**Background**

A wafer processing machine raises its cassettes slot by slot on a screw, driven by a belt. We need the motor for this elevator: a stepping motor with a holding brake and a shaft encoder. A loaded cassette must stay where it is when power fails, and the controller must know the shaft's position. We need 5,000 a year.

**Goals**

- Hold 1.2 N m, run at 0.9 N m at low speed and reach 1,000 rpm, with 200 full steps a turn.
- With no power, hold 1.2 N m with no more than 1 degree of play at the shaft. Release on 24 V ±10 %, hot or cold, drawing at most 0.2 A.
- Report 1,000 lines a turn and an index as RS-422 pairs, from 5 V and at most 0.2 A.
- Carry 150 N of belt load and 15 N of thrust. Bearing life: 20,000 hours at 1,000 rpm.
- Case below 80 °C when indexing, on a metal bracket in 40 °C air.
- Weigh at most 1.5 kg.
- Let the brake and encoder be reached without cutting or unsoldering a lead.

**Constraints**

- Flange 60 mm square, with 5 mm holes on a 50 mm square and a 36 mm pilot; shaft end 8 mm h6.
- The belt is 3GT, 9 mm wide, on 20 teeth, with its centre 16 mm ahead of the flange face.
- Behind the flange face there is 140 mm. Cable exits may reach 50 mm from the axis on one side; the other sides have 34 mm.
- The machine's driver is a two-phase chopper, 48 V and 3.8 A a phase. The motor cable is 7 mm thick, the brake cable 4 mm, and the signals use a ten-way ribbon.
- Dry indoor air, no washing down.
- The maker builds small motors. Parts may have their own tools, but assembly is by hand at benches, with simple presses and gauges.

---

**What the belt and the cassette ask for**

Twenty teeth at 3 mm give a pitch radius of 9.55 mm, so 1.2 N m is 126 N of useful belt pull. The brief's 150 N acts 16 mm ahead of the flange and sizes the shaft and front bearing. The cassette hangs on the brake whenever the power is off, so the brake must work at its lowest friction and its coil at its hottest.

**Three sections in a row**

I put the motor at the flange, the brake behind it and the encoder last. With the encoder in the middle, the whole brake would have to come off before anyone could set the code disc. The lengths are 15 mm of front bracket, 30 of stator, 14 of rear bracket, 15.5 of brake housing and 48.5 of cover: 123 mm.

A sleeve round the stator would look tidier. But 2 mm of wall cuts the stator from 60 to 56 mm, and torque goes roughly with the square of that, so it loses 13 %. I leave the stack bare and clamp it between the brackets with four M3 x 50 screws. Their heads sit in notches 3.3 mm deep in the flange.

**Torque from 3.8 A**

The stator has eight poles of six teeth and the rotor 50 teeth, which gives 200 steps. Each pole carries 26 turns, so a phase has 104. With both phases on, each must give 1.2/√2 = 0.85 N m. That needs 0.85/(50 × 3.8) = 4.5 mWb of linked flux, or 43 µWb a pole. Six teeth 0.9 mm wide on a core 11.5 mm long have 62 mm² of face, so the flux density must swing by 0.7 T. A neodymium ring between the two rotor cores should give that across a gap of 0.08 mm.

At 1,000 rpm the back-EMF is 0.85/3.8 × 105 rad/s = 23 V, half the supply. The winding's inductance takes much of the rest, so torque falls off there.

Stator and rotor sheets are stamped from M400-50A, 0.5 mm thick, with bonding varnish. The shaft is stainless 303; a magnetic one would short the magnet from core to core. Both cores use the same sheet. Its index holes lie a quarter pitch off the teeth, so a core turned over on the same press pins stands half a pitch on. The magnet goes in unmagnetised, so the rotor can be ground and washed clean, and is magnetised in the closed motor.

**Keeping 0.08 mm open**

Tie screws can't centre this motor: an M3 in a 3.4 mm hole can shift 0.2 mm. So each bracket has a 33.97 mm spigot, turned in one chucking with its bearing seat, that fits the stator's honed 34 mm bore. At the limits a seat lies (34.016 − 33.945)/2 + 0.0125 = 0.048 mm off centre. That leaves 0.032 mm. Play in the seat takes up to 0.011, the C3 clearance 0.012 and bending about 0.004, so this is the tightest chain in the motor.

The bearings are bought 608s, 41.5 mm apart. The front one carries 150 × 65.5/41.5 = 237 N. Against a rating of about 3.3 kN that is 2,700 million turns, or 45,000 hours at 1,000 rpm. Thrust and washer preload, 15 + 31 N at most, are under a fifth of that load and don't shorten it. The shaft sees 150 × 24/50.3 = 72 MPa at the front bearing, reversed each turn. Even doubled for the press fit and the ground neck, that is under 303's fatigue limit of about 240 MPa. A 1.0 mm circlip in a 1.1 mm groove holds the front outer ring, so end play is 0.1 mm. The rear ring slides against a wave washer, which takes up the tolerance of the stack.

**A brake that doesn't mind its voltage**

A permanent-magnet brake is compact, but its coil must cancel the magnet without overshooting. The current here runs from 26.4 V/139 Ω = 0.19 A cold to 21.6 V/188 Ω = 0.115 A at 110 °C. A spring brake needs only the lower figure to be enough, so I take springs.

Six springs of 0.7 mm wire, at about 6.2 N/mm each, are pressed 3.48 mm and give 129 N. The disc rubs on two faces at a mean radius of 17.7 mm:

- at a friction of 0.35: 129 × 0.35 × 2 × 0.0177 = 1.6 N m
- at 0.30: 1.37 N m, and 1.33 N m once the gap has worn from 0.12 to 0.22 mm.

To pull 129 N, the magnet's inner pole needs about 0.8 T. Its two gaps of 0.12 mm take some 115 ampere-turns of the 0.115 × 2,100 = 241 available hot. At 0.22 mm they take 210, so that is the wear limit.

The gap depends on an armature, a disc and three spacers. I grind the spacers in sets to the measured parts; shims would be slower and easily lost. The disc is hot-pressed bakelite lining, broached to float on an 18 mm square hub. The armature and pressure plate are blanked from DC01, then ground and phosphated. The magnet cup and the hub are sintered, since both leave the press close to their final shape.

**Reading the shaft beside a brake**

A magnetic encoder would sit 26 mm behind the brake magnet's face, whose field switches with every stop. I use an optical one. A reflective sensor needs only one side of the disc, so the disc goes on after the board and is set to 0.75 mm with a feeler, within the sensor's 0.5 to 1. The brake makes dust. A moulded base and a hood close the sensor's room, except for a gap of 0.3 mm and 7 mm long round the shaft.

**Castings, outlets and leads**

The brackets, housing and cover are die-cast A380. That asks for draft of 1 to 1.5 degrees outside and 0.5 mm of stock where brackets and housing are turned. Corner flutes 10 mm deep clear the mounting screws.

Both round cables leave through moulded PA6-GF30 outlets on one side. The outlet's screws press two jaws on the jacket over a loose saddle, which squeezes it by 16 %, so a pull stops there. Rubber grommets close the exits. The ribbon leaves through a notch in the cover's foot. A small board joins the winding ends to the motor cable. The brake coil ends in a socket on the encoder base, and its plug passes a 7 mm hole under the brake outlet.

**Building it and opening it**

The front bearing and circlip go into their bracket, then the wound stator, rotor, wave washer and rear bracket. After magnetising, the brake housing goes on with its cup and coil, followed by springs, spacers, armature, hub, disc and plate. The gap is checked and the hub locked. Encoder, cover, outlets and pulley follow. For service, the brake outlet comes off, its plug is pulled and the cover slides back. One hub screw at a time can be reached through a capped hole in the cover.

The brake coil's leads, about 28 mm from winding to socket, are too short to let the encoder base off the shaft. With a glued socket they would have to be unsoldered first, so two hooks on the base clip the socket in, lapping its edges by 0.2 mm. A thin screwdriver, put through a slot behind each hook, pushes it past that lap: it needs 0.2 mm of travel and has 1.4 mm above the pressure plate. The hooks still grip its sides over 5 mm, so the screwdriver keeps it down while the base is lifted. The base then comes off and leaves the socket hanging on its leads. Pliers press it back in before the base is screwed down again.

**Check against the brief**

- Holding 1.2 N m, running 0.9 N m, 1,000 rpm: to be tested. Torque near top speed is the least certain; the winding's inductance must first be worked out.
- Brake torque: 1.33 N m worn, against 1.2, at a friction of 0.30. Met on paper with nominal springs; a tenth less force would leave nothing, so the springs need a lower limit. The lining is to be tested.
- Play when braked: 0.5 degrees at the hub and 0.4 between armature and spacers, 0.9 in all. Within 1 degree at nominal sizes, but not shown with tolerances: 0.015 mm more clearance at the square uses up the rest. Limits for square, slots and spacers must be set, and the first brakes measured.
- Release: 0.19 A nominal, against 0.2; met if the cold coil has at least 132 Ω, which its order must state. Pull when hot and worn, to be tested.
- Encoder: 1,000 lines and index on the disc, met; about 0.11 A estimated, against 0.2. The sensor and the RS-422 line driver aren't in the model yet and must be added to the board. The sensor's lands must be checked against its data sheet before boards are ordered.
- Bearings: 45,000 hours by calculation, against 20,000, met.
- Case temperature: about 70 °C estimated when indexing, to be tested. Running without a pause could bring the stack to about 84 °C, so this motor is for indexing.
- Mass: about 1.25 kg estimated, to be weighed.
- Room: 123 of 140 mm long, 43 of 50 mm to the outlet's top and under 31 of 34 mm on the other sides. Met, once the shipping ties are cut.
- Flange, shaft and belt line: 60 mm square, 5 mm holes on 50, pilot 36, shaft 8 h6, belt centre 22 − 6 = 16 mm ahead; met.
- 5,000 a year: not shown; the bench hours are still to be added up.
- Service without cutting or unsoldering a lead: met for the encoder and the brake. The pressure plate's screws lie under the encoder base, which unclips from the coil's socket and comes off.

Two weak spots remain. The air gap has little to spare at the limits, so the rotor's run-out must get a limit before release, and every motor is turned by hand and checked for rubbing. There is no shaft seal, which dry air allows.

design.py (build123d, millimetres) builds the pieces and their assembly, and ends with product, the parts list, where each made piece names the folder of its shop programs. Its other words: bodies: what moves as one, the first standing still; joins: how the copies of a body hold; joints: a tree, each at 0 in the pose drawn; after: joints that move first; stops: copies that meet at the end of a range; springs: their two ends; cables: drawn only; order: each copy with the way it comes from, and how far; show: about six seconds of the product at work; stands: false if it is held, hung or bolted down; mounted: what a wall, door or bench holds; part_of: the larger machine; in_place: wound, tied or threaded where it sits; yearly: how many are made in a year; spec: the ratings, loads, sizes and flows of such a product; drives: what moves each axis; tools: tool points with their payload; tolerances: datums, sizes and fits that matter, by piece. Part 1 of 3:

FILE: design.py
"""Wafer cassette elevator motor: a 60 mm two-phase hybrid stepper with a spring-applied brake and an optical encoder.

Round and stacked pieces have z along the shaft, from the flange to the rear, y upward and x toward the cable outlets.
A "depth" is measured from the flange face to the rear.
"""
import math
from functools import cache

from build123d import *


# Frame and flange
FRAME = 60
FLUTE_AT, FLUTE_R, LOBE_R = 20, 5, 1.5  # the corner flutes clear the heads of the mounting screws
FLANGE_T, FLANGE_R = 5, 2
MOUNT_PITCH, MOUNT_D, SPOT_D, SPOT_DEEP = 50, 5, 8, 0.3  # standard face of the 60 mm stepper frame
PILOT_D, PILOT_H, PILOT_RECESS_D, PILOT_RECESS_AT = 36, 1.6, 28, 1.5  # standard pilot of that frame
NOTCH_W, NOTCH_DEEP = 8, 3.3
TRIM_SAW_D, TRIM_RUN, TRIM_W, TRIM_DEEP = 20, 12, 1.2, 0.3  # grooves where gate and overflows are sawn off
SCREW_NEAR, SCREW_FAR = 16.5, 26
M3_CLEAR, M3_CORE, M25_CLEAR, M25_CORE = 3.4, 2.5, 2.9, 2.05  # standard clearance and core holes

# Die castings
STOCK, DRAFT_OUT, DRAFT_IN, CAST_R, LEAD_IN = 0.5, 1.5, 2.5, 1, 0.3
FRONT_LEN, REAR_LEN, HOUSING_LEN, COVER_LEN = 15, 14, 15.5, 48.5
ROOM_AF, ROOM_R = 54.4, 3  # eight-sided room for the end turns
HUB_D, RIB_REACH, RIB_W, SPIGOT_H, SPIGOT_PLAY = 29, 18, 4, 1.5, 0.03
SPIGOT_BAND, SPIGOT_POSITION = 0.025, 0.025  # the standard limits h7, and the zone of the spigot's axis about its bearing seat
SPIGOT_RELIEF = 0.3  # the spigots run on under the joint faces, so that the stator seats clear of their root radius
SHAFT_HOLE_D, REAR_FLOOR_AT, HOUSING_FLOOR = 14, 10.5, 3.5
REGISTER_D, REGISTER_H, REGISTER_PLAY = 26, 1.5, 0.04  # centres the brake housing on the motor
WIRE_NOTCH_W, PAD_W = 20, 33

# Stator and windings
SHEET, STATOR_SHEETS, CORE_SHEETS = 0.5, 60, 23  # with its varnish; each stack is counted to its height within half a sheet
POLES, POLE_TEETH, ROTOR_TEETH = 8, 6, 50
BORE_D, AIR_GAP, TOOTH_W, TOOTH_DEEP = 34, 0.08, 0.9, 1.1
POLE_W, SHOE_BACK, SHOE_TIP, YOKE_AF = 5.5, 19.4, 19.2, 51
LINER_PLAY, LINER_T, LINER_LEN, LINER_DRAFT, LINER_MOUTH = 0.1, 1.1, 14.5, 0.5, 2.6
CHEEK_T, CHEEK_BORE, RIM_AF, RIM_T, RIM_H = 0.9, 36.6, 52.4, 1.7, 6.4
FENCE_T, FENCE_W, FENCE_H, PEG_D, PEG_H, PEG_PITCH, PEG_HOLE = 1, 12.4, 5.6, 1.3, 1.8, 15.4, 1.6
COIL_FROM, COIL_W, COIL_T, COIL_WIRE, COIL_TURNS = 20.6, 3.7, 4.3, 0.65, 26  # 54 % copper, 0.5 ohm a phase
LINK_T, LINK_FROM, LINK_NECK, LINK_TO, LINK_W, TAB_W = 1, 19.5, 28, 36, 19, 15  # connection board
LAND_PITCH, WINDING_LANDS_X, LEAD_LANDS_X = 3.4, 21.6, 33.4

# Rotor
BEARING_BORE, BEARING_D, BEARING_W, INNER_RING_D = 8, 22, 7, 12.5  # ball bearing 608, shielded, clearance C3, sliding in H6 seats
JOURNAL_TIGHT, JOURNAL_RUN_ON = 0.004, 1  # the journals lie in the middle of the standard limits k5, and end just past their rings
RUN_OUT_W = 2  # a shallow neck for the grinding wheel parts the front journal from the output end
FRONT_BEARING_AT, WAVE_GAP, WAVE_PRELOAD = 4.5, 0.9, 0.7  # 21 N, and 11 to 31 N at the limits of stator and brackets
WAVES, WAVE_D, WAVE_BORE, WAVE_T = 3, 21.5, 16, 0.2
CLIP_GROOVE_D, CLIP_GROOVE_W, CLIP_T, CLIP_BACK, CLIP_LUG, CLIP_EYE, CLIP_GAP = 23, 1.1, 1, 2.5, 4.2, 2, 7  # standard circlip DIN 472 22 x 1
SHAFT_OUT, FLAT_LEN, FLAT_DEEP = 21, 15, 0.5  # standard shaft end of the 60 mm frame
COLLAR_D, CORE_BORE, CORE_TIGHT, NECK_D, SLIP = 12, 10, 0.03, 7.8, 0.02
MAGNET_D, MAGNET_BORE, MAGNET_T, INDEX_R, INDEX_D = 30, 10.2, 2.5, 12.5, 2.5
ROTOR_CLEAR, REAR_BEARING_IN = 0.4, 1  # from the front spigot to the first core, and from the rear joint face to its bearing
PULLEY_OUT, PULLEY_RIM_D, PULLEY_RIM_T = 22, 22, 1
PULLEY_TEETH, PULLEY_D, PULLEY_W, PULLEY_HUB_D, PULLEY_HUB_LEN = 20, 18.3, 10, 16, 6  # for a standard 3GT belt 9 mm wide
PULLEY_SCREW_IN = 2.2

# Brake
CUP_D, CUP_LEN, CUP_BORE, CUP_SPIGOT_D, CUP_SPIGOT_H = 50, 20, 10, 20, 2
GROOVE_IN, GROOVE_OUT, GROOVE_DEEP, POTTING, BOBBIN_SUNK = 23, 38, 16.5, 0.1, 0.3
BOBBIN_T, BOBBIN_ROOT, BOBBIN_PLAY, BOBBIN_DRAFT, WINDING_D = 0.9, 1, 0.1, 0.5, 37.4
TONGUE_W, TONGUE_OUT, TONGUE_R = 3.4, 2, 0.6  # the bobbin's tongue in the cup's lead slot
BRAKE_CIRCLE_R, CUP_TAP, CUP_DRILL, LEAD_SLOT_W, LEAD_SLOT_DEEP = 22, 8, 10, 4, 3
SPRINGS, SPRING_D, SPRING_WIRE, SPRING_COILS, SPRING_FREE, POCKET_D, POCKET_DEEP = 6, 4, 0.7, 11, 15.6, 4.2, 12
BRAKE_GAP = 0.12  # within 0.02: each set of spacers is ground to suit its armature and disc
ARMATURE_T, DISC_T, PLATE_T, PLATE_D = 2.9, 3.5, 2.5, 49.5
DISC_D, LINING_BORE, DISC_RELIEF, DISC_BOSS_D, DISC_BOSS_H = 38.5, 32, 0.4, 30, 2
DISC_PLAY, DISC_CORNER_R = 0.06, 1.5  # the broached square lets the braked shaft turn 0.5 degrees
SPACER_D, SPACER_BORE, SPACER_PLAY = 4.8, 3.2, 0.15
DRIVE_AF, DRIVE_R, DRIVE_LEN, DRIVE_BORE, DRIVE_FLAT_LEN, DRIVE_CLEAR = 18, 2, 11, 7, 7, 0.7  # square brake hub
DRIVE_LEAD_IN, DRIVE_LAND, HUB_SCREW_D, HUB_SCREW_LEN, HUB_SCREW_BEHIND = 0.6, 0.2, 4, 6, 2.1
CUP_SCREW_TURN, SPACER_TURN, SPRING_TURN, LEG_TURN, POST_TURN = 0, 60, 30, 30, 90
COIL_SOCKET, COIL_SOCKET_X, COIL_PLUG, COIL_PLUG_IN = (8, 7.4, 4.6), 14.8, (13.8, 5, 3), 6  # two ways, facing the brake outlet
COIL_WAY_PITCH, COIL_KEY, TAG_W, TAG_LEN, TAG_X, PLUG_GRIP = 2, 0.8, 0.6, 2, 1.2, 0.04
SINK_D, SINK_BELOW = 6.72, 0.2  # head of ISO 10642 M3

# Encoder
DECK_D, DECK_T, LEG_R, LEG_D, LEG_LEN = 49, 1.6, 21.25, 6, 8
LEG_HOLE = 3.4  # lets the base shift 0.35 each way under its screws
SLEEVE_D, SLEEVE_GAP, BOARD_PLAY, HOLDER_T, HOLDER_H = 11.5, 0.3, 0.1, 1, 3
CATCH_W, CATCH_T, CATCH_GRIP, CATCH_SLIT, CATCH_SLOT = 3, 0.8, 0.2, 0.6, 1.2  # two hooks clip the coil's socket into the base
POST_R, POST_D, POST_H, POST_HOLE = 19.5, 5, 4, 1.75
BOARD_D, BOARD_BORE, BOARD_T, BOARD_HOLE, TRACK_R = 49, 10, 1.6, 2.4, 12.7
HOOD_D, HOOD_FLAT, HOOD_H, HOOD_WALL, HOOD_DRAFT, HOOD_EAR_T, HOOD_EAR_W = 47, 15.5, 12.5, 1, 1, 1.6, 5.4
CODE_D, CODE_T, CODE_BORE = 28, 0.3, 8
SENSOR, SENSOR_PITCH, SENSOR_PAD, SENSOR_GROUND = (3.95, 3.4), 0.8, (0.9, 0.4), (1.8, 2.4)  # its package and lands
SENSOR_H, SENSOR_GAP, CODE_SETTING = 1, 0.75, 0.6  # the sensor reads at 0.5 to 1; the hub slides to a feeler and is locked
CODE_HUB_BORE, CODE_HUB_D, CODE_HUB_LEN, CODE_FLANGE_D, CODE_FLANGE_T, CODE_SCREW_AT = 5, 12, 8.5, 18, 2, 5.5
HEADER_Y, HEADER_LEN, HEADER_W, HEADER_H, HEADER_PLUG_H = -19, 17, 6.8, 4, 4
HEADER_FLOOR, HEADER_RIBBON_AT, HEADER_PIN_D = 1.5, 6.5, 0.5
HEADER_PEG_PITCH, HEADER_PEG_Y, HEADER_PEG_D = 15.03, -2.75, 1.5  # standard pegs of the 1.27 mm board header

# Rear cover
COVER_AF, COVER_DRAFT, COVER_FOOT, COVER_EDGE_R, COVER_CORNER_R = 57, 1, 12, 1.2, 1.6
CHANNEL_W, WINDOW_W, WINDOW_H = 6.6, 6.8, 5.5
COVER_WALL, COVER_ROOM_D, COVER_BAY_AF, COVER_BAY_W, COVER_DRAFT_IN = 2, 51.7, 55, 20, 1.4
LIP_H, LIP_PLAY, COVER_RIB_W, COVER_RIB_X, COVER_RIB_FROM = 1.5, 0.25, 5.5, 25.6, 22
COVER_HOLE_D = 3.2  # drilled, since a cored hole's draft would thin the wall to the flute
RIBBON_NOTCH_W, RIBBON_NOTCH_H, PLUG_HOLE_D = 14, 2.5, 7
DIMPLE_D, DIMPLE_DEEP, DIMPLE_PITCH = 5, 0.3, (27, 29)
CAP_AT, CAP_D, CAP_H, CAP_EDGE = 89.5, 14, 1.2, 0.4
CAP_HOLE_D, CAP_BEAD, CAP_LEN, CAP_WALL = 11, 0.4, 3.6, 1.6

# Cable outlets: at is the depth of the front end; screws are along and across from there
MOTOR_OUTLET = dict(at=41, length=38, nose=7.5, base=32, top=19, height=13, wall=1.8, screws=(11, 28), across=12.5, cable=7, cable_z=6, bush=9.5, foot=0.7, corner=2, saddle=12)
BRAKE_OUTLET = dict(at=92, length=18, nose=0.5, base=21, top=16, height=10, wall=1.5, screws=(9,), across=7, cable=4, cable_z=5, bush=6.5, foot=0, corner=1.2, saddle=6.4)
OUTLET_KNEE, OUTLET_SEAT, OUTLET_RECESS_W, OUTLET_BOSS_T, OUTLET_DRAFT, OUTLET_EDGE_R = 5, 4, 5.6, 1.3, 1, 0.6
GROMMET_NOSE, GROMMET_FLANGE = 2.5, 1.4
GROMMET_GRIP = 0.5  # the bore is so much under its cable, a fifth of the rubber's wall
JAW_T, JAW_GAP, SADDLE_PLAY = 1.3, 1.8, 0.1  # two jaws in each outlet press the jacket on a saddle
JAW_BITE, SADDLE_TOOTH = 0.08, 0.125  # parts of the cable's diameter: jaws and saddle each bite so far, the tooth further
CLAMP_W, CLAMP_LIP_T, CLAMP_LIP_H, CLAMP_SQUEEZE = 13.5, 1.1, 2.5, 0.3  # the ribbon's grommet

# Labels, ties and leads
FILM_T, RATING_W, RATING_LEN, RATING_AT = 0.15, 39, 30, 16.1
SEAL_D, SEAL_AT, TICKET, TICKET_AT, TICKET_TURN = 17, (-12, 11.5), (12, 7.5), (-14.5, -15), -40
TIE_W, TIE_T, FRONT_TIE_AT, REAR_TIE_AT = 4.8, 1.3, 11.2, 69.4
STRIP_W, STRIP_LEN, STRIP_T = 38, 40, 0.4  # rubber under the stack, where the motor cable is tied to it
SMALL_TIE_W, SMALL_TIE_T, SMALL_TIE_AT = 2.5, 1, 132.5
WAYS, WAY_PITCH, RIBBON_T, LAYER, RIBBON_TOP = 10, 1.27, 1, 1.02, 8.3
RIBBON_GROOVE = 0.07  # shallow grooves between the cores
RIBBON_IN_Y = -25.7  # its run inside the cover
RIBBON_LOOPS = [(160.5, 25.8, 3.4), (164.8, 16.3, 3), (166, 5.2, 3)]  # depth, height, radius
TAIL_FROM, SOCKET_AT, SOCKET_ROLL = 166, (14.4, -203.8, 3.3), -22
AXIS_Z = 38.5

# Plugs: length, width and height
SOCKET, SOCKET_ENTRY, SOCKET_DEEP, SOCKET_KEY_W, SOCKET_KEY_H, SOCKET_SEAM = (17.3, 6.1, 10.5), 8, 6, 3.7, 0.8, 0.3
MOTOR_PLUG, MOTOR_PLUG_BACK, MOTOR_PLUG_STEP, MOTOR_WAY_PITCH, LANCE_AT = (22, 15, 8), 13, 0.8, (7, 3.8), 9
LATCH_AT, LATCH_HOOK, LATCH_LEN, LATCH_GAP, LATCH_T, LATCH_W, GUIDE_LEN, LUG_LEN = 10, 17, 20.5, 1.7, 1.2, 3.5, 4.5, 3.5
BRAKE_PLUG, BRAKE_WAY_PITCH, RIB_AT, RIB_LEN = (28, 8, 8), 3.6, 12.5, 19
EAR_AT, EAR_LEN, EAR_H, EAR_T = 7.5, 13.5, 3.8, 1.2
CAVITY, CAVITY_DEEP, BRAKE_CORE_D = 2.6, 4, 1.1
MOTOR_PLUG_AT, MOTOR_PLUG_TURN, MOTOR_PLUG_ROLL = (15.5, -227.5, 3.2), -121, -25
BRAKE_PLUG_AT, BRAKE_PLUG_TURN = (21.3, -260.7), -98

# Sizes that follow
STACK, CORE_LEN = STATOR_SHEETS * SHEET, CORE_SHEETS * SHEET
TOOTH_PITCH, ROTOR_D = 360 / ROTOR_TEETH, BORE_D - 2 * AIR_GAP
REAR_AT = FRONT_LEN + STACK
HOUSING_AT = REAR_AT + REAR_LEN
COVER_AT = HOUSING_AT + HOUSING_LEN
END_AT = COVER_AT + COVER_LEN
ROTOR_AT = FRONT_LEN + SPIGOT_H + ROTOR_CLEAR
ROTOR_END = ROTOR_AT + 2 * CORE_LEN + MAGNET_T
CLIP_AT, REAR_BEARING_AT = FRONT_BEARING_AT + BEARING_W, REAR_AT + REAR_BEARING_IN
JOURNAL_D, JOURNAL_AT = BEARING_BORE + JOURNAL_TIGHT, FRONT_BEARING_AT - JOURNAL_RUN_ON
REAR_SEAT = REAR_BEARING_IN + BEARING_W + WAVE_GAP
CUP_AT = HOUSING_AT + HOUSING_FLOOR
CUP_FACE = CUP_AT + CUP_LEN
BOBBIN_LEN, BOBBIN_BORE, BOBBIN_D = GROOVE_DEEP - BOBBIN_SUNK, GROOVE_IN + BOBBIN_PLAY, GROOVE_OUT - 2 * POTTING
BARREL_D = BOBBIN_BORE + 2 * BOBBIN_ROOT
SPACER_LEN = BRAKE_GAP + ARMATURE_T + DISC_T
DISC_AT, PLATE_AT = CUP_FACE + BRAKE_GAP + ARMATURE_T, CUP_FACE + SPACER_LEN
DRIVE_AT = DISC_AT + DRIVE_CLEAR
BASE_AT = PLATE_AT + PLATE_T
HUB_SCREW_AT, COIL_PLUG_AT = BASE_AT + HUB_SCREW_BEHIND, BASE_AT + LEG_LEN - COIL_SOCKET[2] / 2
COIL_PLUG_X = COIL_SOCKET_X + COIL_SOCKET[0] - COIL_PLUG_IN
BOARD_AT = BASE_AT + LEG_LEN + DECK_T + POST_H
CODE_AT = BOARD_AT + BOARD_T + SENSOR_H + SENSOR_GAP
SHAFT_END = CODE_AT + CODE_HUB_LEN
LINK_AT, PEG_X = REAR_AT + RIM_H, (RIM_AF - RIM_T) / 2
COVER_RIM_AF = COVER_AF + 2 * COVER_LEN * math.tan(math.radians(COVER_DRAFT))
PULLEY_SCREW_AT = 2 * PULLEY_RIM_T + PULLEY_W + PULLEY_SCREW_IN
SADDLE_LEN = JAW_GAP + 2 * JAW_T - 2 * SADDLE_PLAY
COIL_WAYS = (COIL_WAY_PITCH / 2, -COIL_WAY_PITCH / 2)
LANDS_Y = [(k - 1.5) * LAND_PITCH for k in range(4)]
WAYS_X = [(k - (WAYS - 1) / 2) * WAY_PITCH for k in range(WAYS)]
RIBBON_W = (WAYS - 1) * WAY_PITCH + RIBBON_T
HOOK_R = (AXIS_Z + RIBBON_IN_Y - RIBBON_TOP) / 2
HEADER_PINS = [(x, WAY_PITCH if k % 2 else -WAY_PITCH) for k, x in enumerate(WAYS_X)]
BOTTOM = (Align.CENTER, Align.CENTER, Align.MIN)
TOP = (Align.CENTER, Align.CENTER, Align.MAX)


def polar(r, angle):
    return r * math.cos(math.radians(angle)), r * math.sin(math.radians(angle))


def turned(point, angle):
    c, s = polar(1, angle)
    return point[0] * c - point[1] * s, point[0] * s + point[1] * c


def ring_of(r, count, start=0):
    return [polar(r, start + 360 * k / count) for k in range(count)]


def lean(height, degrees):
    return height * math.tan(math.radians(degrees))


QUARTERS = (0, 90, 180, 270)
TIE_HOLES = [turned((SCREW_NEAR, SCREW_FAR), a) for a in QUARTERS]
COVER_HOLES = [turned((-SCREW_NEAR, SCREW_FAR), a) for a in QUARTERS]
MOUNT_HOLES = [turned((MOUNT_PITCH / 2, MOUNT_PITCH / 2), a) for a in QUARTERS]
CUP_HOLES, SPACER_HOLES = ring_of(BRAKE_CIRCLE_R, 3, CUP_SCREW_TURN), ring_of(BRAKE_CIRCLE_R, 3, SPACER_TURN)
POCKETS, LEGS, POSTS = ring_of(BRAKE_CIRCLE_R, SPRINGS, SPRING_TURN), ring_of(LEG_R, 3, LEG_TURN), ring_of(POST_R, 3, POST_TURN)
INDEX_HOLES = ring_of(INDEX_R, 2, TOOTH_PITCH / 4)
PEGS = [(PEG_X, PEG_PITCH / 2), (PEG_X, -PEG_PITCH / 2)]


def level(z):
    return Plane.XY.offset(z)


def rims(part, z, d):
    """The round edges of diameter d at height z."""
    return [e for e in part.edges().filter_by(GeomType.CIRCLE) if abs(e.radius - d / 2) < 1e-3 and abs(e.center().Z - z) < 1e-3]


def edges_at(part, z):
    return [e for e in part.edges() if all(abs(e.position_at(t).Z - z) < 1e-4 for t in (0, 0.5, 1))]


def drafted(outline, start, end, degrees):
    """The outline from one height to another, narrowing by the draft on the way (widening, if it is negative)."""
    way = (0, 0, math.copysign(1, end - start))
    with BuildPart() as prism:
        extrude(level(start) * outline, amount=abs(end - start), dir=way)
        draft(prism.faces().filter_by(lambda f: abs(f.normal_at().Z) < 0.5), Plane((0, 0, start), z_dir=way), degrees)
    return prism.part


def body_outline(inset=0):
    """The square body with a flute at each corner."""
    with BuildSketch() as outline:
        Rectangle(FRAME - 2 * inset, FRAME - 2 * inset)
        with GridLocations(FRAME + 2 * FLUTE_AT, FRAME + 2 * FLUTE_AT, 2, 2):
            RectangleRounded(FRAME + 2 * inset, FRAME + 2 * inset, FLUTE_R + inset, mode=Mode.SUBTRACT)
        fillet([v for v in outline.vertices() if max(abs(v.X), abs(v.Y)) > FRAME / 2 - inset - 1e-3], LOBE_R)
    return outline.sketch


def octagon(across, radius=0):
    with BuildSketch() as outline:
        RegularPolygon(across / 2, 8, major_radius=False, rotation=22.5)
        if radius:
            fillet(outline.vertices(), radius)
    return outline.sketch


def hub_outline():
    """A bearing hub with one rib toward each stator pole."""
    with BuildSketch() as outline:
        Circle(HUB_D / 2)
        with PolarLocations(RIB_REACH / 2, POLES):
            Rectangle(RIB_REACH, RIB_W)
        fillet(outline.vertices(), CAST_R + 0.2)
    return outline.sketch


def open_slots(width, places):
    """Slots with a round end at each place, which run out through the nearest side of the frame."""
    with BuildSketch() as slots:
        for x, y in places:
            way = (math.copysign(FRAME / 8, x), 0) if abs(x) > abs(y) else (0, math.copysign(FRAME / 8, y))
            SlotCenterPoint((x + way[0] / 2, y + way[1] / 2), (x, y), width)
    return slots.sketch


def outlet_pad():
    """Stock on the +x side, which is milled flat for the motor outlet."""
    with BuildSketch() as pad:
        with Locations((FRAME / 2 - 0.5, 0)):
            Rectangle(2.6, PAD_W)
    return pad.sketch


def outlet_holes(depth, length):
    """(y, z) of the motor outlet's screws in the casting that begins at that depth."""
    o = MOTOR_OUTLET
    return [(side * o["across"], o["at"] + x - depth) for x in o["screws"] for side in (1, -1) if 0 < o["at"] + x - depth < length]


def cover_side(depth, angle=0):
    """A plane on one of the cover's drafted flats: x runs to the rear, z outward."""
    c, s = polar(1, COVER_DRAFT)
    z = depth - COVER_AT
    return Plane((*polar(COVER_RIM_AF / 2 - lean(z, COVER_DRAFT), angle), z), x_dir=(*polar(-s, angle), c), z_dir=(*polar(c, angle), s))


# ---------------------------------------------------------------- die castings
@cache
def front_bracket_casting():
    with BuildPart() as casting:
        with BuildSketch(level(FLANGE_T)):
            RectangleRounded(FRAME, FRAME, FLANGE_R)
        extrude(amount=-FLANGE_T - STOCK, taper=DRAFT_OUT)
        add(drafted(body_outline(), FLANGE_T, FRONT_LEN + STOCK, DRAFT_OUT))
        add(drafted(octagon(ROOM_AF, ROOM_R), FRONT_LEN + STOCK, FLANGE_T, DRAFT_IN), mode=Mode.SUBTRACT)
        hub_h = FRONT_LEN + SPIGOT_H + STOCK - FLANGE_T
        add(drafted(hub_outline(), FLANGE_T, FLANGE_T + hub_h, DRAFT_IN))
        fillet([e for e in edges_at(casting.part, FLANGE_T) if e.center().length < ROOM_AF / 2 + 2.6], CAST_R - 0.2)
        with BuildSketch(level(FLANGE_T + hub_h)):
            Circle(BEARING_D / 2 - 0.3)
        extrude(amount=-hub_h, taper=DRAFT_IN, mode=Mode.SUBTRACT)
        fillet(rims(casting.part, FLANGE_T, BEARING_D - 0.6 - 2 * lean(hub_h, DRAFT_IN)), CAST_R)
        with BuildSketch(level(-STOCK)):
            Circle(PILOT_D / 2 + STOCK)
        extrude(amount=-PILOT_H, taper=2 * DRAFT_IN)
        with BuildSketch(level(-STOCK - PILOT_H)):
            Circle(PILOT_RECESS_D / 2)
        extrude(amount=STOCK + PILOT_H + PILOT_RECESS_AT, taper=2 * DRAFT_IN, mode=Mode.SUBTRACT)
        fillet(edges_at(casting.part, PILOT_RECESS_AT), CAST_R)
        with BuildSketch(level(PILOT_RECESS_AT)):
            Circle(SHAFT_HOLE_D / 2)
        extrude(amount=FLANGE_T - PILOT_RECESS_AT, taper=2 * DRAFT_IN, mode=Mode.SUBTRACT)
        with BuildPart(mode=Mode.PRIVATE) as notch:
            add(drafted(open_slots(NOTCH_W, TIE_HOLES[:1]), NOTCH_DEEP, -STOCK, -2 * DRAFT_IN))
            fillet(edges_at(notch.part, NOTCH_DEEP), CAST_R / 2)
        with PolarLocations(0, 4):
            add(notch.part, mode=Mode.SUBTRACT)
    return casting.part


def make_front_bracket():
    tip = FRONT_LEN + SPIGOT_H
    with BuildPart() as bracket:
        add(front_bracket_casting())
        with BuildSketch(Plane.XZ):  # turned: flange face and pilot; joint face, spigot, bearing seat and circlip groove
            pilot, spigot, seat, root = PILOT_D / 2, (BORE_D - SPIGOT_PLAY) / 2, BEARING_D / 2, FRONT_LEN - SPIGOT_RELIEF
            Polygon((0, -PILOT_H), (pilot - LEAD_IN, -PILOT_H), (pilot, LEAD_IN - PILOT_H), (pilot, 0), (FRAME, 0), (FRAME, FRONT_LEN),
                    (RIB_REACH + 1, FRONT_LEN), (RIB_REACH + 1, root), (spigot, root), (spigot, tip - LEAD_IN), (spigot - LEAD_IN, tip),
                    (seat + LEAD_IN, tip), (seat, tip - LEAD_IN), (seat, FRONT_BEARING_AT), (0, FRONT_BEARING_AT), align=None)
            with Locations((0, CLIP_AT)):
                Rectangle(CLIP_GROOVE_D / 2, CLIP_GROOVE_W, align=Align.MIN, mode=Mode.SUBTRACT)
        revolve(axis=Axis.Z, mode=Mode.INTERSECT)
        with Locations(level(FLANGE_T)), Locations(*MOUNT_HOLES):
            CounterBoreHole(MOUNT_D / 2, SPOT_D / 2, SPOT_DEEP, FLANGE_T)
        with Locations(level(FRONT_LEN)), Locations(*TIE_HOLES):
            Hole(M3_CLEAR / 2)
        with BuildSketch(level(FLANGE_T)):
            with PolarLocations((FRAME + TRIM_SAW_D) / 2 - TRIM_DEEP, 4):
                SlotCenterToCenter(TRIM_RUN, TRIM_SAW_D, rotation=90)
        extrude(amount=-TRIM_W, mode=Mode.SUBTRACT)
    return bracket.part


def wire_notch():
    with BuildPart() as notch:
        with BuildSketch(level(-STOCK)):
            with Locations((FRAME / 2, 0)):
                Rectangle(12, WIRE_NOTCH_W)
        extrude(amount=STOCK + REAR_FLOOR_AT - CAST_R, taper=DRAFT_IN)
    return notch.part


@cache
def rear_bracket_casting():
    with BuildPart() as casting:
        add(drafted(body_outline(), -STOCK, REAR_LEN + STOCK, DRAFT_OUT))
        add(drafted(outlet_pad(), -STOCK, REAR_LEN + STOCK, DRAFT_OUT))
        add(drafted(octagon(ROOM_AF, ROOM_R), -STOCK, REAR_FLOOR_AT, DRAFT_IN), mode=Mode.SUBTRACT)
        tip = -SPIGOT_H - STOCK
        add(drafted(hub_outline(), REAR_FLOOR_AT, tip, DRAFT_IN))
        fillet(edges_at(casting.part, REAR_FLOOR_AT), CAST_R - 0.2)
        add(wire_notch(), mode=Mode.SUBTRACT)
        with BuildSketch(level(tip)):
            Circle(BEARING_D / 2 - 0.3)
        extrude(amount=REAR_SEAT - STOCK - tip, taper=DRAFT_IN, mode=Mode.SUBTRACT)
        fillet(edges_at(casting.part, REAR_SEAT - STOCK), CAST_R)
        with BuildSketch(level(REAR_LEN + STOCK)):
            Circle(REGISTER_D / 2 - 0.4)
        extrude(amount=-REGISTER_H - STOCK, taper=2 * DRAFT_IN, mode=Mode.SUBTRACT)
        fillet(edges_at(casting.part, REAR_LEN - REGISTER_H), CAST_R)
        with BuildSketch(level(REAR_LEN - REGISTER_H)):
            Circle(SHAFT_HOLE_D / 2)
        extrude(amount=REAR_SEAT - STOCK - REAR_LEN + REGISTER_H, taper=2 * DRAFT_IN, mode=Mode.SUBTRACT)
    return casting.part


def make_rear_bracket():
    with BuildPart() as bracket:
        add(rear_bracket_casting())
        with BuildSketch(Plane.XZ):  # turned: joint face, spigot and bearing seat; rear face and register
            spigot, seat, register, floor = (BORE_D - SPIGOT_PLAY) / 2, BEARING_D / 2, REGISTER_D / 2, REAR_LEN - REGISTER_H - STOCK
            Polygon((0, REAR_SEAT), (seat, REAR_SEAT), (seat, LEAD_IN - SPIGOT_H), (seat + LEAD_IN, -SPIGOT_H), (spigot - LEAD_IN, -SPIGOT_H),
                    (spigot, LEAD_IN - SPIGOT_H), (spigot, SPIGOT_RELIEF), (RIB_REACH + 1, SPIGOT_RELIEF), (RIB_REACH + 1, 0), (FRAME, 0),
                    (FRAME, REAR_LEN), (register + LEAD_IN, REAR_LEN), (register, REAR_LEN - LEAD_IN), (register, floor), (0, floor), align=None)
        revolve(axis=Axis.Z, mode=Mode.INTERSECT)
        split(bisect_by=Plane.YZ.offset(FRAME / 2), keep=Keep.BOTTOM)
        with Locations(level(REAR_LEN)), Locations(*TIE_HOLES):
            Hole(3 / 2)
        with Locations(Plane.YZ.offset(FRAME / 2)), Locations(*outlet_holes(REAR_AT, REAR_LEN)):
            Hole(2.5 / 2, 7)
    return bracket.part


@cache
def brake_housing_casting():
    mouth = HOUSING_LEN + STOCK
    with BuildPart() as casting:
        add(drafted(body_outline(), mouth, -STOCK, DRAFT_OUT))
        add(drafted(outlet_pad(), mouth, -STOCK, DRAFT_OUT))
        add(drafted(octagon(ROOM_AF, ROOM_R), mouth, HOUSING_FLOOR + STOCK, DRAFT_IN), mode=Mode.SUBTRACT)
        fillet(edges_at(casting.part, HOUSING_FLOOR + STOCK), CAST_R)
        with BuildSketch(level(-STOCK)):
            Circle(REGISTER_D / 2 + STOCK)
        extrude(amount=-REGISTER_H, taper=2 * DRAFT_IN)
        with BuildSketch(level(-STOCK - REGISTER_H)):
            Circle(CUP_SPIGOT_D / 2 - 0.3)
        extrude(amount=REGISTER_H + HOUSING_FLOOR + 2 * STOCK, taper=1.6 * DRAFT_IN, mode=Mode.SUBTRACT)
    return casting.part


def make_brake_housing():
    with BuildPart() as housing:
        add(brake_housing_casting())
        with BuildSketch(Plane.XZ):  # turned: front face and register; rear face, seat and bore for the brake cup
            bore, register, seat = CUP_SPIGOT_D / 2, (REGISTER_D - REGISTER_PLAY) / 2, CUP_D / 2 + STOCK
            Polygon((bore, -REGISTER_H), (register - LEAD_IN, -REGISTER_H), (register, LEAD_IN - REGISTER_H), (register, 0), (FRAME, 0),
                    (FRAME, HOUSING_LEN), (seat, HOUSING_LEN), (seat, HOUSING_FLOOR), (bore + LEAD_IN, HOUSING_FLOOR), (bore, HOUSING_FLOOR - LEAD_IN), align=None)
        revolve(axis=Axis.Z, mode=Mode.INTERSECT)
        split(bisect_by=Plane.YZ.offset(FRAME / 2), keep=Keep.BOTTOM)
        with Locations(level(HOUSING_LEN)):
            with Locations(*TIE_HOLES):
                Hole(M3_CLEAR / 2)
            with Locations(*COVER_HOLES):
                Hole(3 / 2)
        with Locations(*[Location((x, y, 0), (180, 0, 0)) for x, y in CUP_HOLES]):
            CounterSinkHole(M3_CLEAR / 2, SINK_D / 2 + SINK_BELOW, HOUSING_FLOOR, 90)
        with Locations(Plane.YZ.offset(FRAME / 2)), Locations(*outlet_holes(HOUSING_AT, HOUSING_LEN)):
            Hole(2.5 / 2, 7)
    return housing.part


def cover_outline():
    """Eight-sided, with a screw channel beside each end of each flat."""
    with BuildSketch() as outline:
        add(octagon(COVER_RIM_AF - 2 * lean(COVER_FOOT, COVER_DRAFT)))
        add(open_slots(CHANNEL_W, TIE_HOLES + COVER_HOLES), mode=Mode.SUBTRACT)
        fillet(outline.vertices(), COVER_CORNER_R)
    return outline.sketch


def cover_room(more=0):
    """The cover's inside at its rim: round at the corners, with a bay behind each flat."""
    with BuildSketch() as outline:
        Circle(COVER_ROOM_D / 2 + more)
        Rectangle(COVER_BAY_AF + 2 * more, COVER_BAY_W + 2 * more)
        Rectangle(COVER_BAY_W + 2 * more, COVER_BAY_AF + 2 * more)
        fillet([v for v in outline.vertices() if math.hypot(v.X, v.Y) < COVER_BAY_AF / 2], CAST_R)
        fillet([v for v in outline.vertices() if math.hypot(v.X, v.Y) > math.hypot(COVER_BAY_AF, COVER_BAY_W) / 2 - 0.01], 2.4)
    return outline.sketch


def cover_openings():
    """What the core forms in the cover's foot: windows over the housing screws, and the ribbon's notch."""
    with BuildPart() as openings:
        with BuildSketch(level(-LIP_H)):
            for angle in QUARTERS:
                with Locations(Rot(Z=angle) * Pos(SCREW_NEAR - WINDOW_W / 2, SCREW_FAR - WINDOW_W / 2)):
                    RectangleRounded(2 * WINDOW_W, 2 * WINDOW_W, WINDOW_W / 2, align=Align.MIN)
        extrude(amount=LIP_H + WINDOW_H, taper=DRAFT_IN)
        with BuildSketch():
            with Locations((0, -FRAME / 2)):
                Rectangle(RIBBON_NOTCH_W, 8)
        extrude(amount=RIBBON_NOTCH_H, taper=2 * DRAFT_IN)
    return openings.part


@cache
def rear_cover_casting():
    floor = COVER_LEN - COVER_WALL
    with BuildPart() as casting:
        add(drafted(cover_outline(), COVER_FOOT, COVER_LEN, COVER_DRAFT))
        fillet(edges_at(casting.part, COVER_LEN), COVER_EDGE_R)
        add(drafted(body_outline((FRAME - COVER_RIM_AF) / 2), 0, COVER_FOOT, COVER_DRAFT))
        with BuildSketch():  # four corner lips enter the brake housing
            add(octagon(ROOM_AF - 2 * LIP_PLAY, ROOM_R))
            Circle(COVER_ROOM_D / 2, mode=Mode.SUBTRACT)
            Rectangle(FRAME, COVER_BAY_W + 6, mode=Mode.SUBTRACT)
            Rectangle(COVER_BAY_W + 6, FRAME, mode=Mode.SUBTRACT)
        extrude(amount=-LIP_H, taper=COVER_DRAFT)
        add(drafted(cover_room(), 0, floor, COVER_DRAFT_IN), mode=Mode.SUBTRACT)
        fillet(edges_at(casting.part, floor), CAST_R)
        with BuildSketch(level(floor)):  # ribs for the brake outlet's screws
            with Locations((COVER_RIB_X - lean(floor - COVER_RIB_FROM, COVER_DRAFT_IN), 0)), GridLocations(0, 2 * BRAKE_OUTLET["across"], 1, 2):
                Rectangle(3.2, COVER_RIB_W + 1, align=(Align.MIN, Align.CENTER))
        extrude(amount=COVER_RIB_FROM - floor, taper=COVER_DRAFT_IN)
        add(cover_openings(), mode=Mode.SUBTRACT)
        with Locations(level(COVER_LEN)), GridLocations(*DIMPLE_PITCH, 2, 2):
            Hole(DIMPLE_D / 2, DIMPLE_DEEP)
    return casting.part


def make_rear_cover():
    with BuildPart() as cover:
        add(rear_cover_casting())
        with Locations(level(COVER_FOOT)), Locations(*COVER_HOLES):
            Hole(COVER_HOLE_D / 2, COVER_FOOT)
        with Locations(cover_side(CAP_AT, 90)):
            Hole(CAP_HOLE_D / 2, 4)
        with Locations(cover_side(COIL_PLUG_AT)):
            Hole(PLUG_HOLE_D / 2, 4)
        with Locations(cover_side(BRAKE_OUTLET["at"])), Locations(*outlet_screws(BRAKE_OUTLET)):
            Hole(2.5 / 2, 5.5)
    return cover.part


# ---------------------------------------------------------------- stator
def mirrored(points, angle):
    """Points mirrored about the line at that angle, in reverse order."""
    return [turned((x, -y), 2 * angle) for x, y in reversed(points)]


SHOE_ANGLE = (POLE_TEETH - 1) / 2 * TOOTH_PITCH + math.degrees(TOOTH_W / BORE_D)
SLOT_SIDE = [polar(SHOE_TIP, SHOE_ANGLE), (SHOE_BACK, POLE_W / 2), (YOKE_AF / 2, POLE_W / 2)]
SLOT = SLOT_SIDE + [(YOKE_AF / 2, lean(YOKE_AF / 2, 180 / POLES))] + mirrored(SLOT_SIDE, 180 / POLES)
STATOR_GAPS = [360 * p / POLES + (k - (POLE_TEETH - 2) / 2) * TOOTH_PITCH for p in range(POLES) for k in range(POLE_TEETH - 1)]
GAP_W = math.pi * BORE_D / ROTOR_TEETH - TOOTH_W


def make_stator_lamination():
    with BuildPart() as lamination:
        with BuildSketch():
            add(body_outline())
            Circle(BORE_D / 2, mode=Mode.SUBTRACT)
            mouth = [polar(BORE_D / 2 - 1, SHOE_ANGLE)]
            with PolarLocations(0, POLES):
                Polygon(*mouth, *SLOT, *mirrored(mouth, 180 / POLES), align=None, mode=Mode.SUBTRACT)
            with Locations(*[Rot(Z=a) * Pos(BORE_D / 2, 0) for a in STATOR_GAPS]):
                Rectangle(2 * TOOTH_DEEP, GAP_W, mode=Mode.SUBTRACT)
            with Locations(*TIE_HOLES):
                Circle(M3_CLEAR / 2, mode=Mode.SUBTRACT)
        extrude(amount=SHEET)
    return lamination.part


def slot_outline(inset):
    with BuildSketch() as outline:
        Polygon(*SLOT, align=None)
        offset(amount=-inset, kind=Kind.INTERSECTION)
    return outline.sketch


def make_insulator():
    """z = 0 lies on the end of the stack; the slot liners reach to its middle."""
    with BuildPart() as window:
        add(drafted(slot_outline(LINER_PLAY + LINER_T), 0, -LINER_LEN, -LINER_DRAFT))
        extrude(slot_outline(LINER_PLAY + LINER_T), amount=CHEEK_T)
        with BuildSketch(level(-LINER_LEN)):
            with PolarLocations(SHOE_TIP, 1, 180 / POLES):
                Rectangle(6, LINER_MOUTH + 2 * lean(LINER_LEN, LINER_DRAFT))
        extrude(amount=LINER_LEN + CHEEK_T, taper=LINER_DRAFT)
    liner = drafted(slot_outline(LINER_PLAY), 0, -LINER_LEN, LINER_DRAFT)
    with BuildPart() as insulator:
        with BuildSketch():
            add(octagon(RIM_AF))
            Circle(CHEEK_BORE / 2, mode=Mode.SUBTRACT)
        extrude(amount=CHEEK_T)
        with PolarLocations(0, POLES):
            add(liner)
            add(window.part, mode=Mode.SUBTRACT)
        with BuildPart():  # the rim
            add(drafted(octagon(RIM_AF), CHEEK_T, RIM_H, 1))
            add(drafted(octagon(RIM_AF - 2 * RIM_T), CHEEK_T, RIM_H, -1), mode=Mode.SUBTRACT)
        with BuildSketch(level(CHEEK_T)):  # fences keep the end turns off the rotor
            with PolarLocations(COIL_FROM - 0.15 - FENCE_T / 2, POLES):
                Rectangle(FENCE_T, FENCE_W)
        extrude(amount=FENCE_H - CHEEK_T, taper=1)
        with Locations(level(RIM_H)), Locations(*PEGS):
            Cylinder(PEG_D / 2, PEG_H, align=BOTTOM)
    return insulator.part


def make_stator_coil():
    """Lies on the pole that points along +x; z = 0 is the middle of the stack."""
    wide, long = POLE_W + 2 * (LINER_PLAY + LINER_T), STACK + 2 * CHEEK_T
    with BuildPart() as coil:
        with BuildSketch(Plane.YZ.offset(COIL_FROM)):
            RectangleRounded(wide + 2 * COIL_T, long + 2 * COIL_T, COIL_T)
            Rectangle(wide, long, mode=Mode.SUBTRACT)
        extrude(amount=COIL_W)
    return coil.part


LINK_HALF = [(LINK_TO, TAB_W / 2), (LINK_NECK + (LINK_W - TAB_W) / 2, TAB_W / 2), (LINK_NECK, LINK_W / 2), (LINK_FROM, LINK_W / 2)]
LINK_OUTLINE = LINK_HALF + mirrored(LINK_HALF, 0)


def make_connection_board():
    with BuildPart() as board:
        with BuildSketch():
            Polygon(*LINK_OUTLINE, align=None)
            with Locations(*PEGS):
                Circle(PEG_HOLE / 2, mode=Mode.SUBTRACT)
        extrude(amount=LINK_T)
    return board.part


# ---------------------------------------------------------------- rotor
# (diameter, depth at which it ends), from the output end
SHAFT_STEPS = [(BEARING_BORE, JOURNAL_AT - RUN_OUT_W), (NECK_D, JOURNAL_AT),
               (JOURNAL_D, FRONT_BEARING_AT + BEARING_W), (COLLAR_D, ROTOR_AT), (CORE_BORE + CORE_TIGHT, REAR_BEARING_AT),
               (JOURNAL_D, REAR_BEARING_AT + BEARING_W + JOURNAL_RUN_ON), (NECK_D, DRIVE_AT), (DRIVE_BORE - SLIP, CODE_AT - CODE_SETTING), (CODE_HUB_BORE - SLIP, SHAFT_END)]


def make_shaft():
    """z = 0 lies in the flange face."""
    with BuildPart() as shaft:
        start = -SHAFT_OUT
        for d, end in SHAFT_STEPS:
            with Locations((0, 0, start)):
                Cylinder(d / 2, end - start, align=BOTTOM)
            start = end
        chamfer(rims(shaft.part, -SHAFT_OUT, BEARING_BORE), 0.5)
        chamfer([e for d, end in (SHAFT_STEPS[4], *SHAFT_STEPS[7:]) for e in rims(shaft.part, end, d)], 0.2)
        with Locations((0, BEARING_BORE / 2, FLAT_LEN - SHAFT_OUT)):
            Box(BEARING_BORE, 2 * FLAT_DEEP, FLAT_LEN, align=TOP, mode=Mode.SUBTRACT)
        with Locations(level(HUB_SCREW_AT)), PolarLocations((DRIVE_BORE - SLIP) / 2, 2, 0, 180):
            Box(2 * FLAT_DEEP, DRIVE_BORE, DRIVE_FLAT_LEN, mode=Mode.SUBTRACT)
    return shaft.part


def make_rotor_lamination():
    """The index holes lie a quarter pitch off the teeth: on the same pins, a core that is turned over stands half a pitch on."""
    with BuildPart() as lamination:
        with BuildSketch():
            Circle(ROTOR_D / 2)
            with PolarLocations(ROTOR_D / 2, ROTOR_TEETH):
                Rectangle(2 * TOOTH_DEEP, GAP_W, mode=Mode.SUBTRACT)
            Circle(CORE_BORE / 2, mode=Mode.SUBTRACT)
            with Locations(*INDEX_HOLES):
                Circle(INDEX_D / 2, mode=Mode.SUBTRACT)
        extrude(amount=SHEET)
    return lamination.part


def tube(outside, bore, length, edge=0):
    with BuildPart() as ring:
        with BuildSketch():
            Circle(outside / 2)
            Circle(bore / 2, mode=Mode.SUBTRACT)
        extrude(amount=length)
        if edge:
            chamfer(rims(ring.part, 0, outside) + rims(ring.part, length, outside), edge)
    return ring.part


def make_magnet():
    return tube(MAGNET_D, MAGNET_BORE, MAGNET_T)


def make_circlip():
    """As it sits in its groove: it leaves the front bearing, and so the rotor, 0.1 of end play."""
    r = CLIP_GROOVE_D / 2
    with BuildPart() as clip:
        with BuildSketch():
            Circle(r)
            with Locations((0, CLIP_BACK / 5)):
                Circle(r - 0.8 * CLIP_BACK, mode=Mode.SUBTRACT)
            with Locations(*[polar(r - CLIP_LUG / 2 - 0.1, 90 + side * 32) for side in (1, -1)]):
                Circle(CLIP_LUG / 2)
                Circle(CLIP_EYE / 2, mode=Mode.SUBTRACT)
            Rectangle(CLIP_GAP, CLIP_GROOVE_D, align=(Align.CENTER, Align.MIN), mode=Mode.SUBTRACT)
        extrude(amount=CLIP_T)
    return clip.part


def make_bearing_inner_ring():
    return tube(INNER_RING_D, BEARING_BORE, BEARING_W)


def make_bearing_outer_ring():
    return tube(BEARING_D, INNER_RING_D, BEARING_W, 0.3)


def make_wave_washer():
    """Three waves at their free height: half of WAVE_PRELOAD lies in the bearing's outer ring, half in the seat's floor."""
    rise = WAVE_GAP + WAVE_PRELOAD - WAVE_T
    with BuildLine() as edges:
        for d in (WAVE_D, WAVE_BORE):
            Spline([(*polar(d / 2, a), rise * math.sin(math.radians(WAVES * a / 2)) ** 2) for a in range(0, 360, 10)], periodic=True)
    with BuildPart() as washer:
        extrude(Face.make_surface_from_curves(*edges.edges()), amount=WAVE_T, dir=(0, 0, 1))
    return washer.part


def make_pulley():
    """z = 0 is the outer face; the hub points to the motor."""
    with BuildPart() as pulley:
        with BuildSketch(level(PULLEY_RIM_T)):
            Circle(PULLEY_D / 2)
            with PolarLocations(PULLEY_D / 2 - 0.3, PULLEY_TEETH):
                Circle(0.95, mode=Mode.SUBTRACT)
        extrude(amount=PULLEY_W)
        with Locations((0, 0, 0), (0, 0, PULLEY_RIM_T + PULLEY_W)):
            Cylinder(PULLEY_RIM_D / 2, PULLEY_RIM_T, align=BOTTOM)
        with Locations((0, 0, 2 * PULLEY_RIM_T + PULLEY_W)):
            Cylinder(PULLEY_HUB_D / 2, PULLEY_HUB_LEN, align=BOTTOM)
        with Locations((0, 0, PULLEY_SCREW_AT)):
            Cylinder(3 / 2, PULLEY_HUB_D, align=BOTTOM, rotation=(-90, 0, 0), mode=Mode.SUBTRACT)
            Cylinder(3 / 2, PULLEY_HUB_D, align=BOTTOM, rotation=(0, 90, 0), mode=Mode.SUBTRACT)
        Hole(BEARING_BORE / 2)
    return pulley.part


# ---------------------------------------------------------------- brake
def make_brake_cup():
    with BuildPart() as cup:
        with BuildSketch(Plane.XZ):
            bore, spigot, floor = CUP_BORE / 2, CUP_SPIGOT_D / 2 - 0.05, CUP_LEN - GROOVE_DEEP
            Polygon((bore, -CUP_SPIGOT_H), (spigot, -CUP_SPIGOT_H), (spigot, 0), (CUP_D / 2, 0), (CUP_D / 2, CUP_LEN), (GROOVE_OUT / 2, CUP_LEN),
                    (GROOVE_OUT / 2, floor), (GROOVE_IN / 2, floor), (GROOVE_IN / 2, CUP_LEN), (bore, CUP_LEN), align=None)
        revolve(axis=Axis.Z)
        with Locations(level(CUP_LEN)):
            with Locations(*POCKETS):
                Hole(POCKET_D / 2, POCKET_DEEP)
            with Locations(*SPACER_HOLES):
                CounterBoreHole(M3_CORE / 2, 3 / 2, CUP_TAP, CUP_DRILL)
            with Locations((BRAKE_CIRCLE_R, 0)):
                Box(10, LEAD_SLOT_W, LEAD_SLOT_DEEP, align=TOP, mode=Mode.SUBTRACT)
        with Locations(*[Location((x, y, 0), (180, 0, 0)) for x, y in CUP_HOLES]):
            CounterBoreHole(M3_CORE / 2, 3 / 2, CUP_TAP, CUP_DRILL)
    return cup.part


def make_brake_bobbin():
    """Insulates the coil from the cup, and centres it on the inner pole.
    Its tongue lies over the leads in the cup's slot: it clocks the bobbin, and keeps the gate's stub clear of the cup."""
    bore, barrel, rim = BOBBIN_BORE / 2, BARREL_D / 2, BOBBIN_D / 2
    mouth = bore + lean(BOBBIN_LEN / 2, BOBBIN_DRAFT)
    with BuildPart() as bobbin:
        with BuildSketch(Plane.XZ):
            half = [(mouth, 0), (rim, 0), (rim, BOBBIN_T), (barrel, BOBBIN_ROOT)]
            Polygon((bore, BOBBIN_LEN / 2), *half, *[(r, BOBBIN_LEN - z) for r, z in reversed(half)], align=None)
        revolve(axis=Axis.Z)
        with BuildSketch(level(BOBBIN_LEN)):
            with Locations((rim, 0)):
                RectangleRounded(2 * TONGUE_OUT, TONGUE_W, TONGUE_R)
        extrude(amount=-BOBBIN_T)
    return bobbin.part


def make_brake_coil():
    return tube(WINDING_D, BARREL_D, BOBBIN_LEN - 2 * BOBBIN_ROOT)

def make_brake_spring():
    return tube(SPRING_D, SPRING_D - 2 * SPRING_WIRE, POCKET_DEEP + BRAKE_GAP)


def make_armature():
    with BuildPart() as armature:
        with BuildSketch() as outline:
            Circle(PLATE_D / 2)
            with PolarLocations(BRAKE_CIRCLE_R + SPACER_D / 2, 3, SPACER_TURN):
                SlotCenterToCenter(SPACER_D, SPACER_D + SPACER_PLAY, mode=Mode.SUBTRACT)
            fillet([v for v in outline.vertices() if math.hypot(v.X, v.Y) > PLATE_D / 2 - 0.01 and abs(v.Y) > 1], 1.5)
            Circle(CUP_BORE / 2, mode=Mode.SUBTRACT)
        extrude(amount=ARMATURE_T)
    return armature.part


def friction_disc_blank(facing=0, broaching=0):
    """Only its outer ring rubs; a boss that reaches into the pressure plate lengthens the square."""
    across, top = DRIVE_AF + DISC_PLAY - 2 * broaching, DISC_T + DISC_BOSS_H
    with BuildPart() as disc:
        with Locations((0, 0, -facing)):
            Cylinder(DISC_D / 2, DISC_T + 2 * facing, align=BOTTOM)
        with Locations((0, 0, -facing), (0, 0, DISC_T + facing)):
            Cylinder(LINING_BORE / 2, 2 * (DISC_RELIEF + facing), mode=Mode.SUBTRACT)
        with BuildSketch(level(DISC_T - DISC_RELIEF)):
            Circle(DISC_BOSS_D / 2)
        extrude(amount=DISC_RELIEF + DISC_BOSS_H, taper=2 * DRAFT_IN)
        with BuildSketch():
            RectangleRounded(across, across, DISC_CORNER_R - broaching)
        extrude(amount=top, mode=Mode.SUBTRACT)
        chamfer([e for z in (DISC_RELIEF, top) for e in edges_at(disc.part, z) if e.length < DRIVE_AF], LEAD_IN + broaching)
    return disc.part


def make_friction_disc():
    return friction_disc_blank()


def make_brake_spacer():
    return tube(SPACER_D, SPACER_BORE, SPACER_LEN, 0.15)


def make_pressure_plate():
    with BuildPart() as plate:
        add(tube(PLATE_D, LINING_BORE, PLATE_T))
        with Locations(*SPACER_HOLES):
            Hole(SPACER_BORE / 2)
        with Locations(*LEGS):
            Hole(2.5 / 2)
    return plate.part


def brake_hub_blank(sizing=0, reaming=0):
    """The disc goes on over the lead-in at its rear end."""
    across, shoulder = DRIVE_AF + 2 * sizing, DRIVE_LEN - DRIVE_LEAD_IN
    with BuildPart() as hub:
        with BuildSketch():
            RectangleRounded(across, across, DRIVE_R + sizing)
        extrude(amount=shoulder)
        with BuildSketch(level(shoulder)):
            RectangleRounded(DRIVE_AF - 2 * DRIVE_LAND, DRIVE_AF - 2 * DRIVE_LAND, DRIVE_R - DRIVE_LAND)
        extrude(amount=DRIVE_LEAD_IN, taper=45)
        Hole(DRIVE_BORE / 2 - reaming)
    return hub.part


def make_brake_hub():
    with BuildPart() as hub:
        add(brake_hub_blank())
        chamfer(rims(hub.part, 0, DRIVE_BORE), LEAD_IN / 2)
        with Locations((0, 0, HUB_SCREW_AT - DRIVE_AT)):
            Cylinder(HUB_SCREW_D / 2, DRIVE_AF, align=BOTTOM, rotation=(-90, 0, 0), mode=Mode.SUBTRACT)
            Cylinder(HUB_SCREW_D / 2, DRIVE_AF, align=BOTTOM, rotation=(0, 90, 0), mode=Mode.SUBTRACT)
    return hub.part


def coil_plug_outline(more=0):
    """Across the plug, with its key."""
    _, width, height = COIL_PLUG
    with BuildSketch() as outline:
        Rectangle(width + more, height + more)
        with Locations((width / 2, height / 2)):
            Rectangle(2 * COIL_KEY - more, 2 * COIL_KEY - more, mode=Mode.SUBTRACT)
    return outline.sketch


def make_coil_socket():
    """x runs from its back to its mouth; the coil's leads are soldered to the two tags."""
    length, _, height = COIL_SOCKET
    with BuildPart() as socket:
        Box(*COIL_SOCKET, align=(Align.MIN, Align.CENTER, Align.CENTER))
        extrude(Plane.YZ.offset(length) * coil_plug_outline(), amount=COIL_PLUG_IN, dir=(-1, 0, 0), mode=Mode.SUBTRACT)
        with Locations(*[(TAG_X, y, -height / 2) for y in COIL_WAYS]):
            Box(TAG_W, TAG_W, TAG_LEN, align=TOP)
    return socket.part


def make_coil_plug():
    """x runs from its nose to the wire end."""
    with BuildPart() as plug:
        extrude(Plane.YZ * coil_plug_outline(PLUG_GRIP), amount=COIL_PLUG[0], dir=(1, 0, 0))
        with Locations(Plane.YZ.offset(COIL_PLUG[0])), Locations(*[(y, 0) for y in COIL_WAYS]):
            Hole(BRAKE_CORE_D / 2, CAVITY_DEEP)
    return plug.part


# ---------------------------------------------------------------- encoder
def make_encoder_base():
    """Deck, sleeve and board shut the brake's dust out, but for a long, narrow gap round the shaft.
    A gauge on the shaft centres the spigot, and the spigot centres the board."""
    deck, spigot = LEG_LEN + DECK_T, BOARD_BORE - BOARD_PLAY
    length, width, high = COIL_SOCKET
    middle, inner, front = COIL_SOCKET_X + length / 2, width / 2 + 0.05, LEG_LEN - high
    hook = [(inner, LEG_LEN), (inner, front + 0.05), (width / 2 - CATCH_GRIP, front - CATCH_GRIP), (width / 2 - CATCH_GRIP, front - 2 * CATCH_GRIP),
            (inner, front - 1), (inner + CATCH_T - 0.1, front - 1), (inner + CATCH_T, LEG_LEN)]
    with BuildPart() as base:
        with BuildSketch(level(LEG_LEN)):
            Circle(DECK_D / 2)
        extrude(amount=DECK_T)
        with BuildSketch(level(LEG_LEN)):
            with Locations(*LEGS):
                Circle(LEG_D / 2)
        extrude(amount=-LEG_LEN, taper=1)
        with BuildSketch(level(LEG_LEN)):  # holds the coil's socket against its plug's push and pull
            with Locations((COIL_SOCKET_X + length / 2, 0)):
                Rectangle(length + 2 * HOLDER_T, width + 2 * HOLDER_T + 0.1)
                Rectangle(length + 0.1, width + 0.1, mode=Mode.SUBTRACT)
                Rectangle(length, COIL_PLUG[1] + 0.6, align=(Align.MIN, Align.CENTER), mode=Mode.SUBTRACT)
                Rectangle(CATCH_W + 2 * CATCH_SLIT, width + 4 * HOLDER_T, mode=Mode.SUBTRACT)
        extrude(amount=-HOLDER_H)
        with BuildSketch(Plane.YZ.offset(middle)):  # the hooks that clip it in
            for side in (hook, mirrored(hook, 90)):
                Polygon(*side, align=None)
        extrude(amount=CATCH_W / 2, both=True)
        with BuildSketch(level(LEG_LEN)):  # slots that form the hooks in the mould, and let a screwdriver push the socket off; it covers them
            with Locations((middle, 0)), GridLocations(0, 2 * inner - CATCH_SLOT, 1, 2):
                Rectangle(CATCH_W, CATCH_SLOT)
        extrude(amount=DECK_T, mode=Mode.SUBTRACT)
        with BuildSketch(level(deck)):
            Circle(SLEEVE_D / 2)
            with Locations(*POSTS):
                Circle(POST_D / 2)
        extrude(amount=POST_H, taper=1)
        with Locations(level(deck + POST_H)):
            Cylinder(spigot / 2, BOARD_T, align=BOTTOM)
        chamfer(rims(base.part, deck + POST_H + BOARD_T, spigot), LEAD_IN)
        with BuildSketch(level(LEG_LEN)):
            Circle(DRIVE_BORE / 2 + SLEEVE_GAP)
        extrude(amount=DECK_T + POST_H + BOARD_T, taper=-0.6, mode=Mode.SUBTRACT)
        with BuildSketch(level(deck)):
            with Locations(*LEGS):
                Circle(LEG_HOLE / 2)
        extrude(amount=-deck, taper=0.6, mode=Mode.SUBTRACT)
        with Locations(level(deck + POST_H)), Locations(*POSTS):
            Hole(POST_HOLE / 2, POST_H + DECK_T)
    return base.part


def hood_outline(inset=0, ears=True):
    """Round, with a flat beside the ribbon's header, and set back round each screw."""
    reach = HOOD_EAR_W / 2 + inset
    with BuildSketch() as outline:
        Circle(HOOD_D / 2 - inset)
        with Locations((0, inset - HOOD_FLAT)):
            Rectangle(HOOD_D, HOOD_D, align=(Align.CENTER, Align.MAX), mode=Mode.SUBTRACT)
        if ears:
            with Locations((0, POST_R + HOOD_D / 2)):
                SlotCenterToCenter(HOOD_D, 2 * reach, rotation=90, mode=Mode.SUBTRACT)
            with Locations(*[(x + math.copysign(HOOD_D / 2, x), y - HOOD_D / 2) for x, y in POSTS[1:]]):
                RectangleRounded(HOOD_D + 2 * reach, HOOD_D + 2 * reach, reach, mode=Mode.SUBTRACT)
    return outline.sketch


def make_encoder_hood():
    """Its rim is screwed down on the board, and closes the room of sensor and code disc."""
    with BuildPart() as hood:
        add(drafted(hood_outline(ears=False), 0, HOOD_EAR_T, HOOD_DRAFT))
        add(drafted(hood_outline(), 0, HOOD_H, HOOD_DRAFT))
        add(drafted(hood_outline(HOOD_WALL), 0, HOOD_H - HOOD_WALL, HOOD_DRAFT), mode=Mode.SUBTRACT)
        with Locations(level(HOOD_EAR_T)), Locations(*POSTS):
            Hole(BOARD_HOLE / 2, HOOD_EAR_T)
    return hood.part


def make_encoder_board():
    with BuildPart() as board:
        add(tube(BOARD_D, BOARD_BORE, BOARD_T))
        with Locations(*POSTS):
            Hole(BOARD_HOLE / 2)
        with Locations((0, HEADER_Y + HEADER_PEG_Y)), GridLocations(HEADER_PEG_PITCH, 0, 2, 1):
            Hole(HEADER_PEG_D / 2)
    return board.part


def make_code_disc():
    return tube(CODE_D, CODE_BORE, CODE_T)


def make_code_hub():
    with BuildPart() as hub:
        with BuildSketch(Plane.XZ):
            bore, seat, flange, boss = CODE_HUB_BORE / 2, CODE_BORE / 2 - 0.02, CODE_FLANGE_D / 2, CODE_HUB_D / 2
            Polygon((bore, 0), (seat, 0), (seat, CODE_T), (flange, CODE_T), (flange, CODE_T + CODE_FLANGE_T), (boss, CODE_T + CODE_FLANGE_T),
                    (boss, CODE_HUB_LEN - LEAD_IN), (boss - LEAD_IN, CODE_HUB_LEN), (bore, CODE_HUB_LEN), align=None)
        revolve(axis=Axis.Z)
        with Locations((0, 0, CODE_SCREW_AT)):
            Cylinder(3 / 2, CODE_HUB_D, align=BOTTOM, rotation=(-90, 0, 0), mode=Mode.SUBTRACT)
    return hub.part
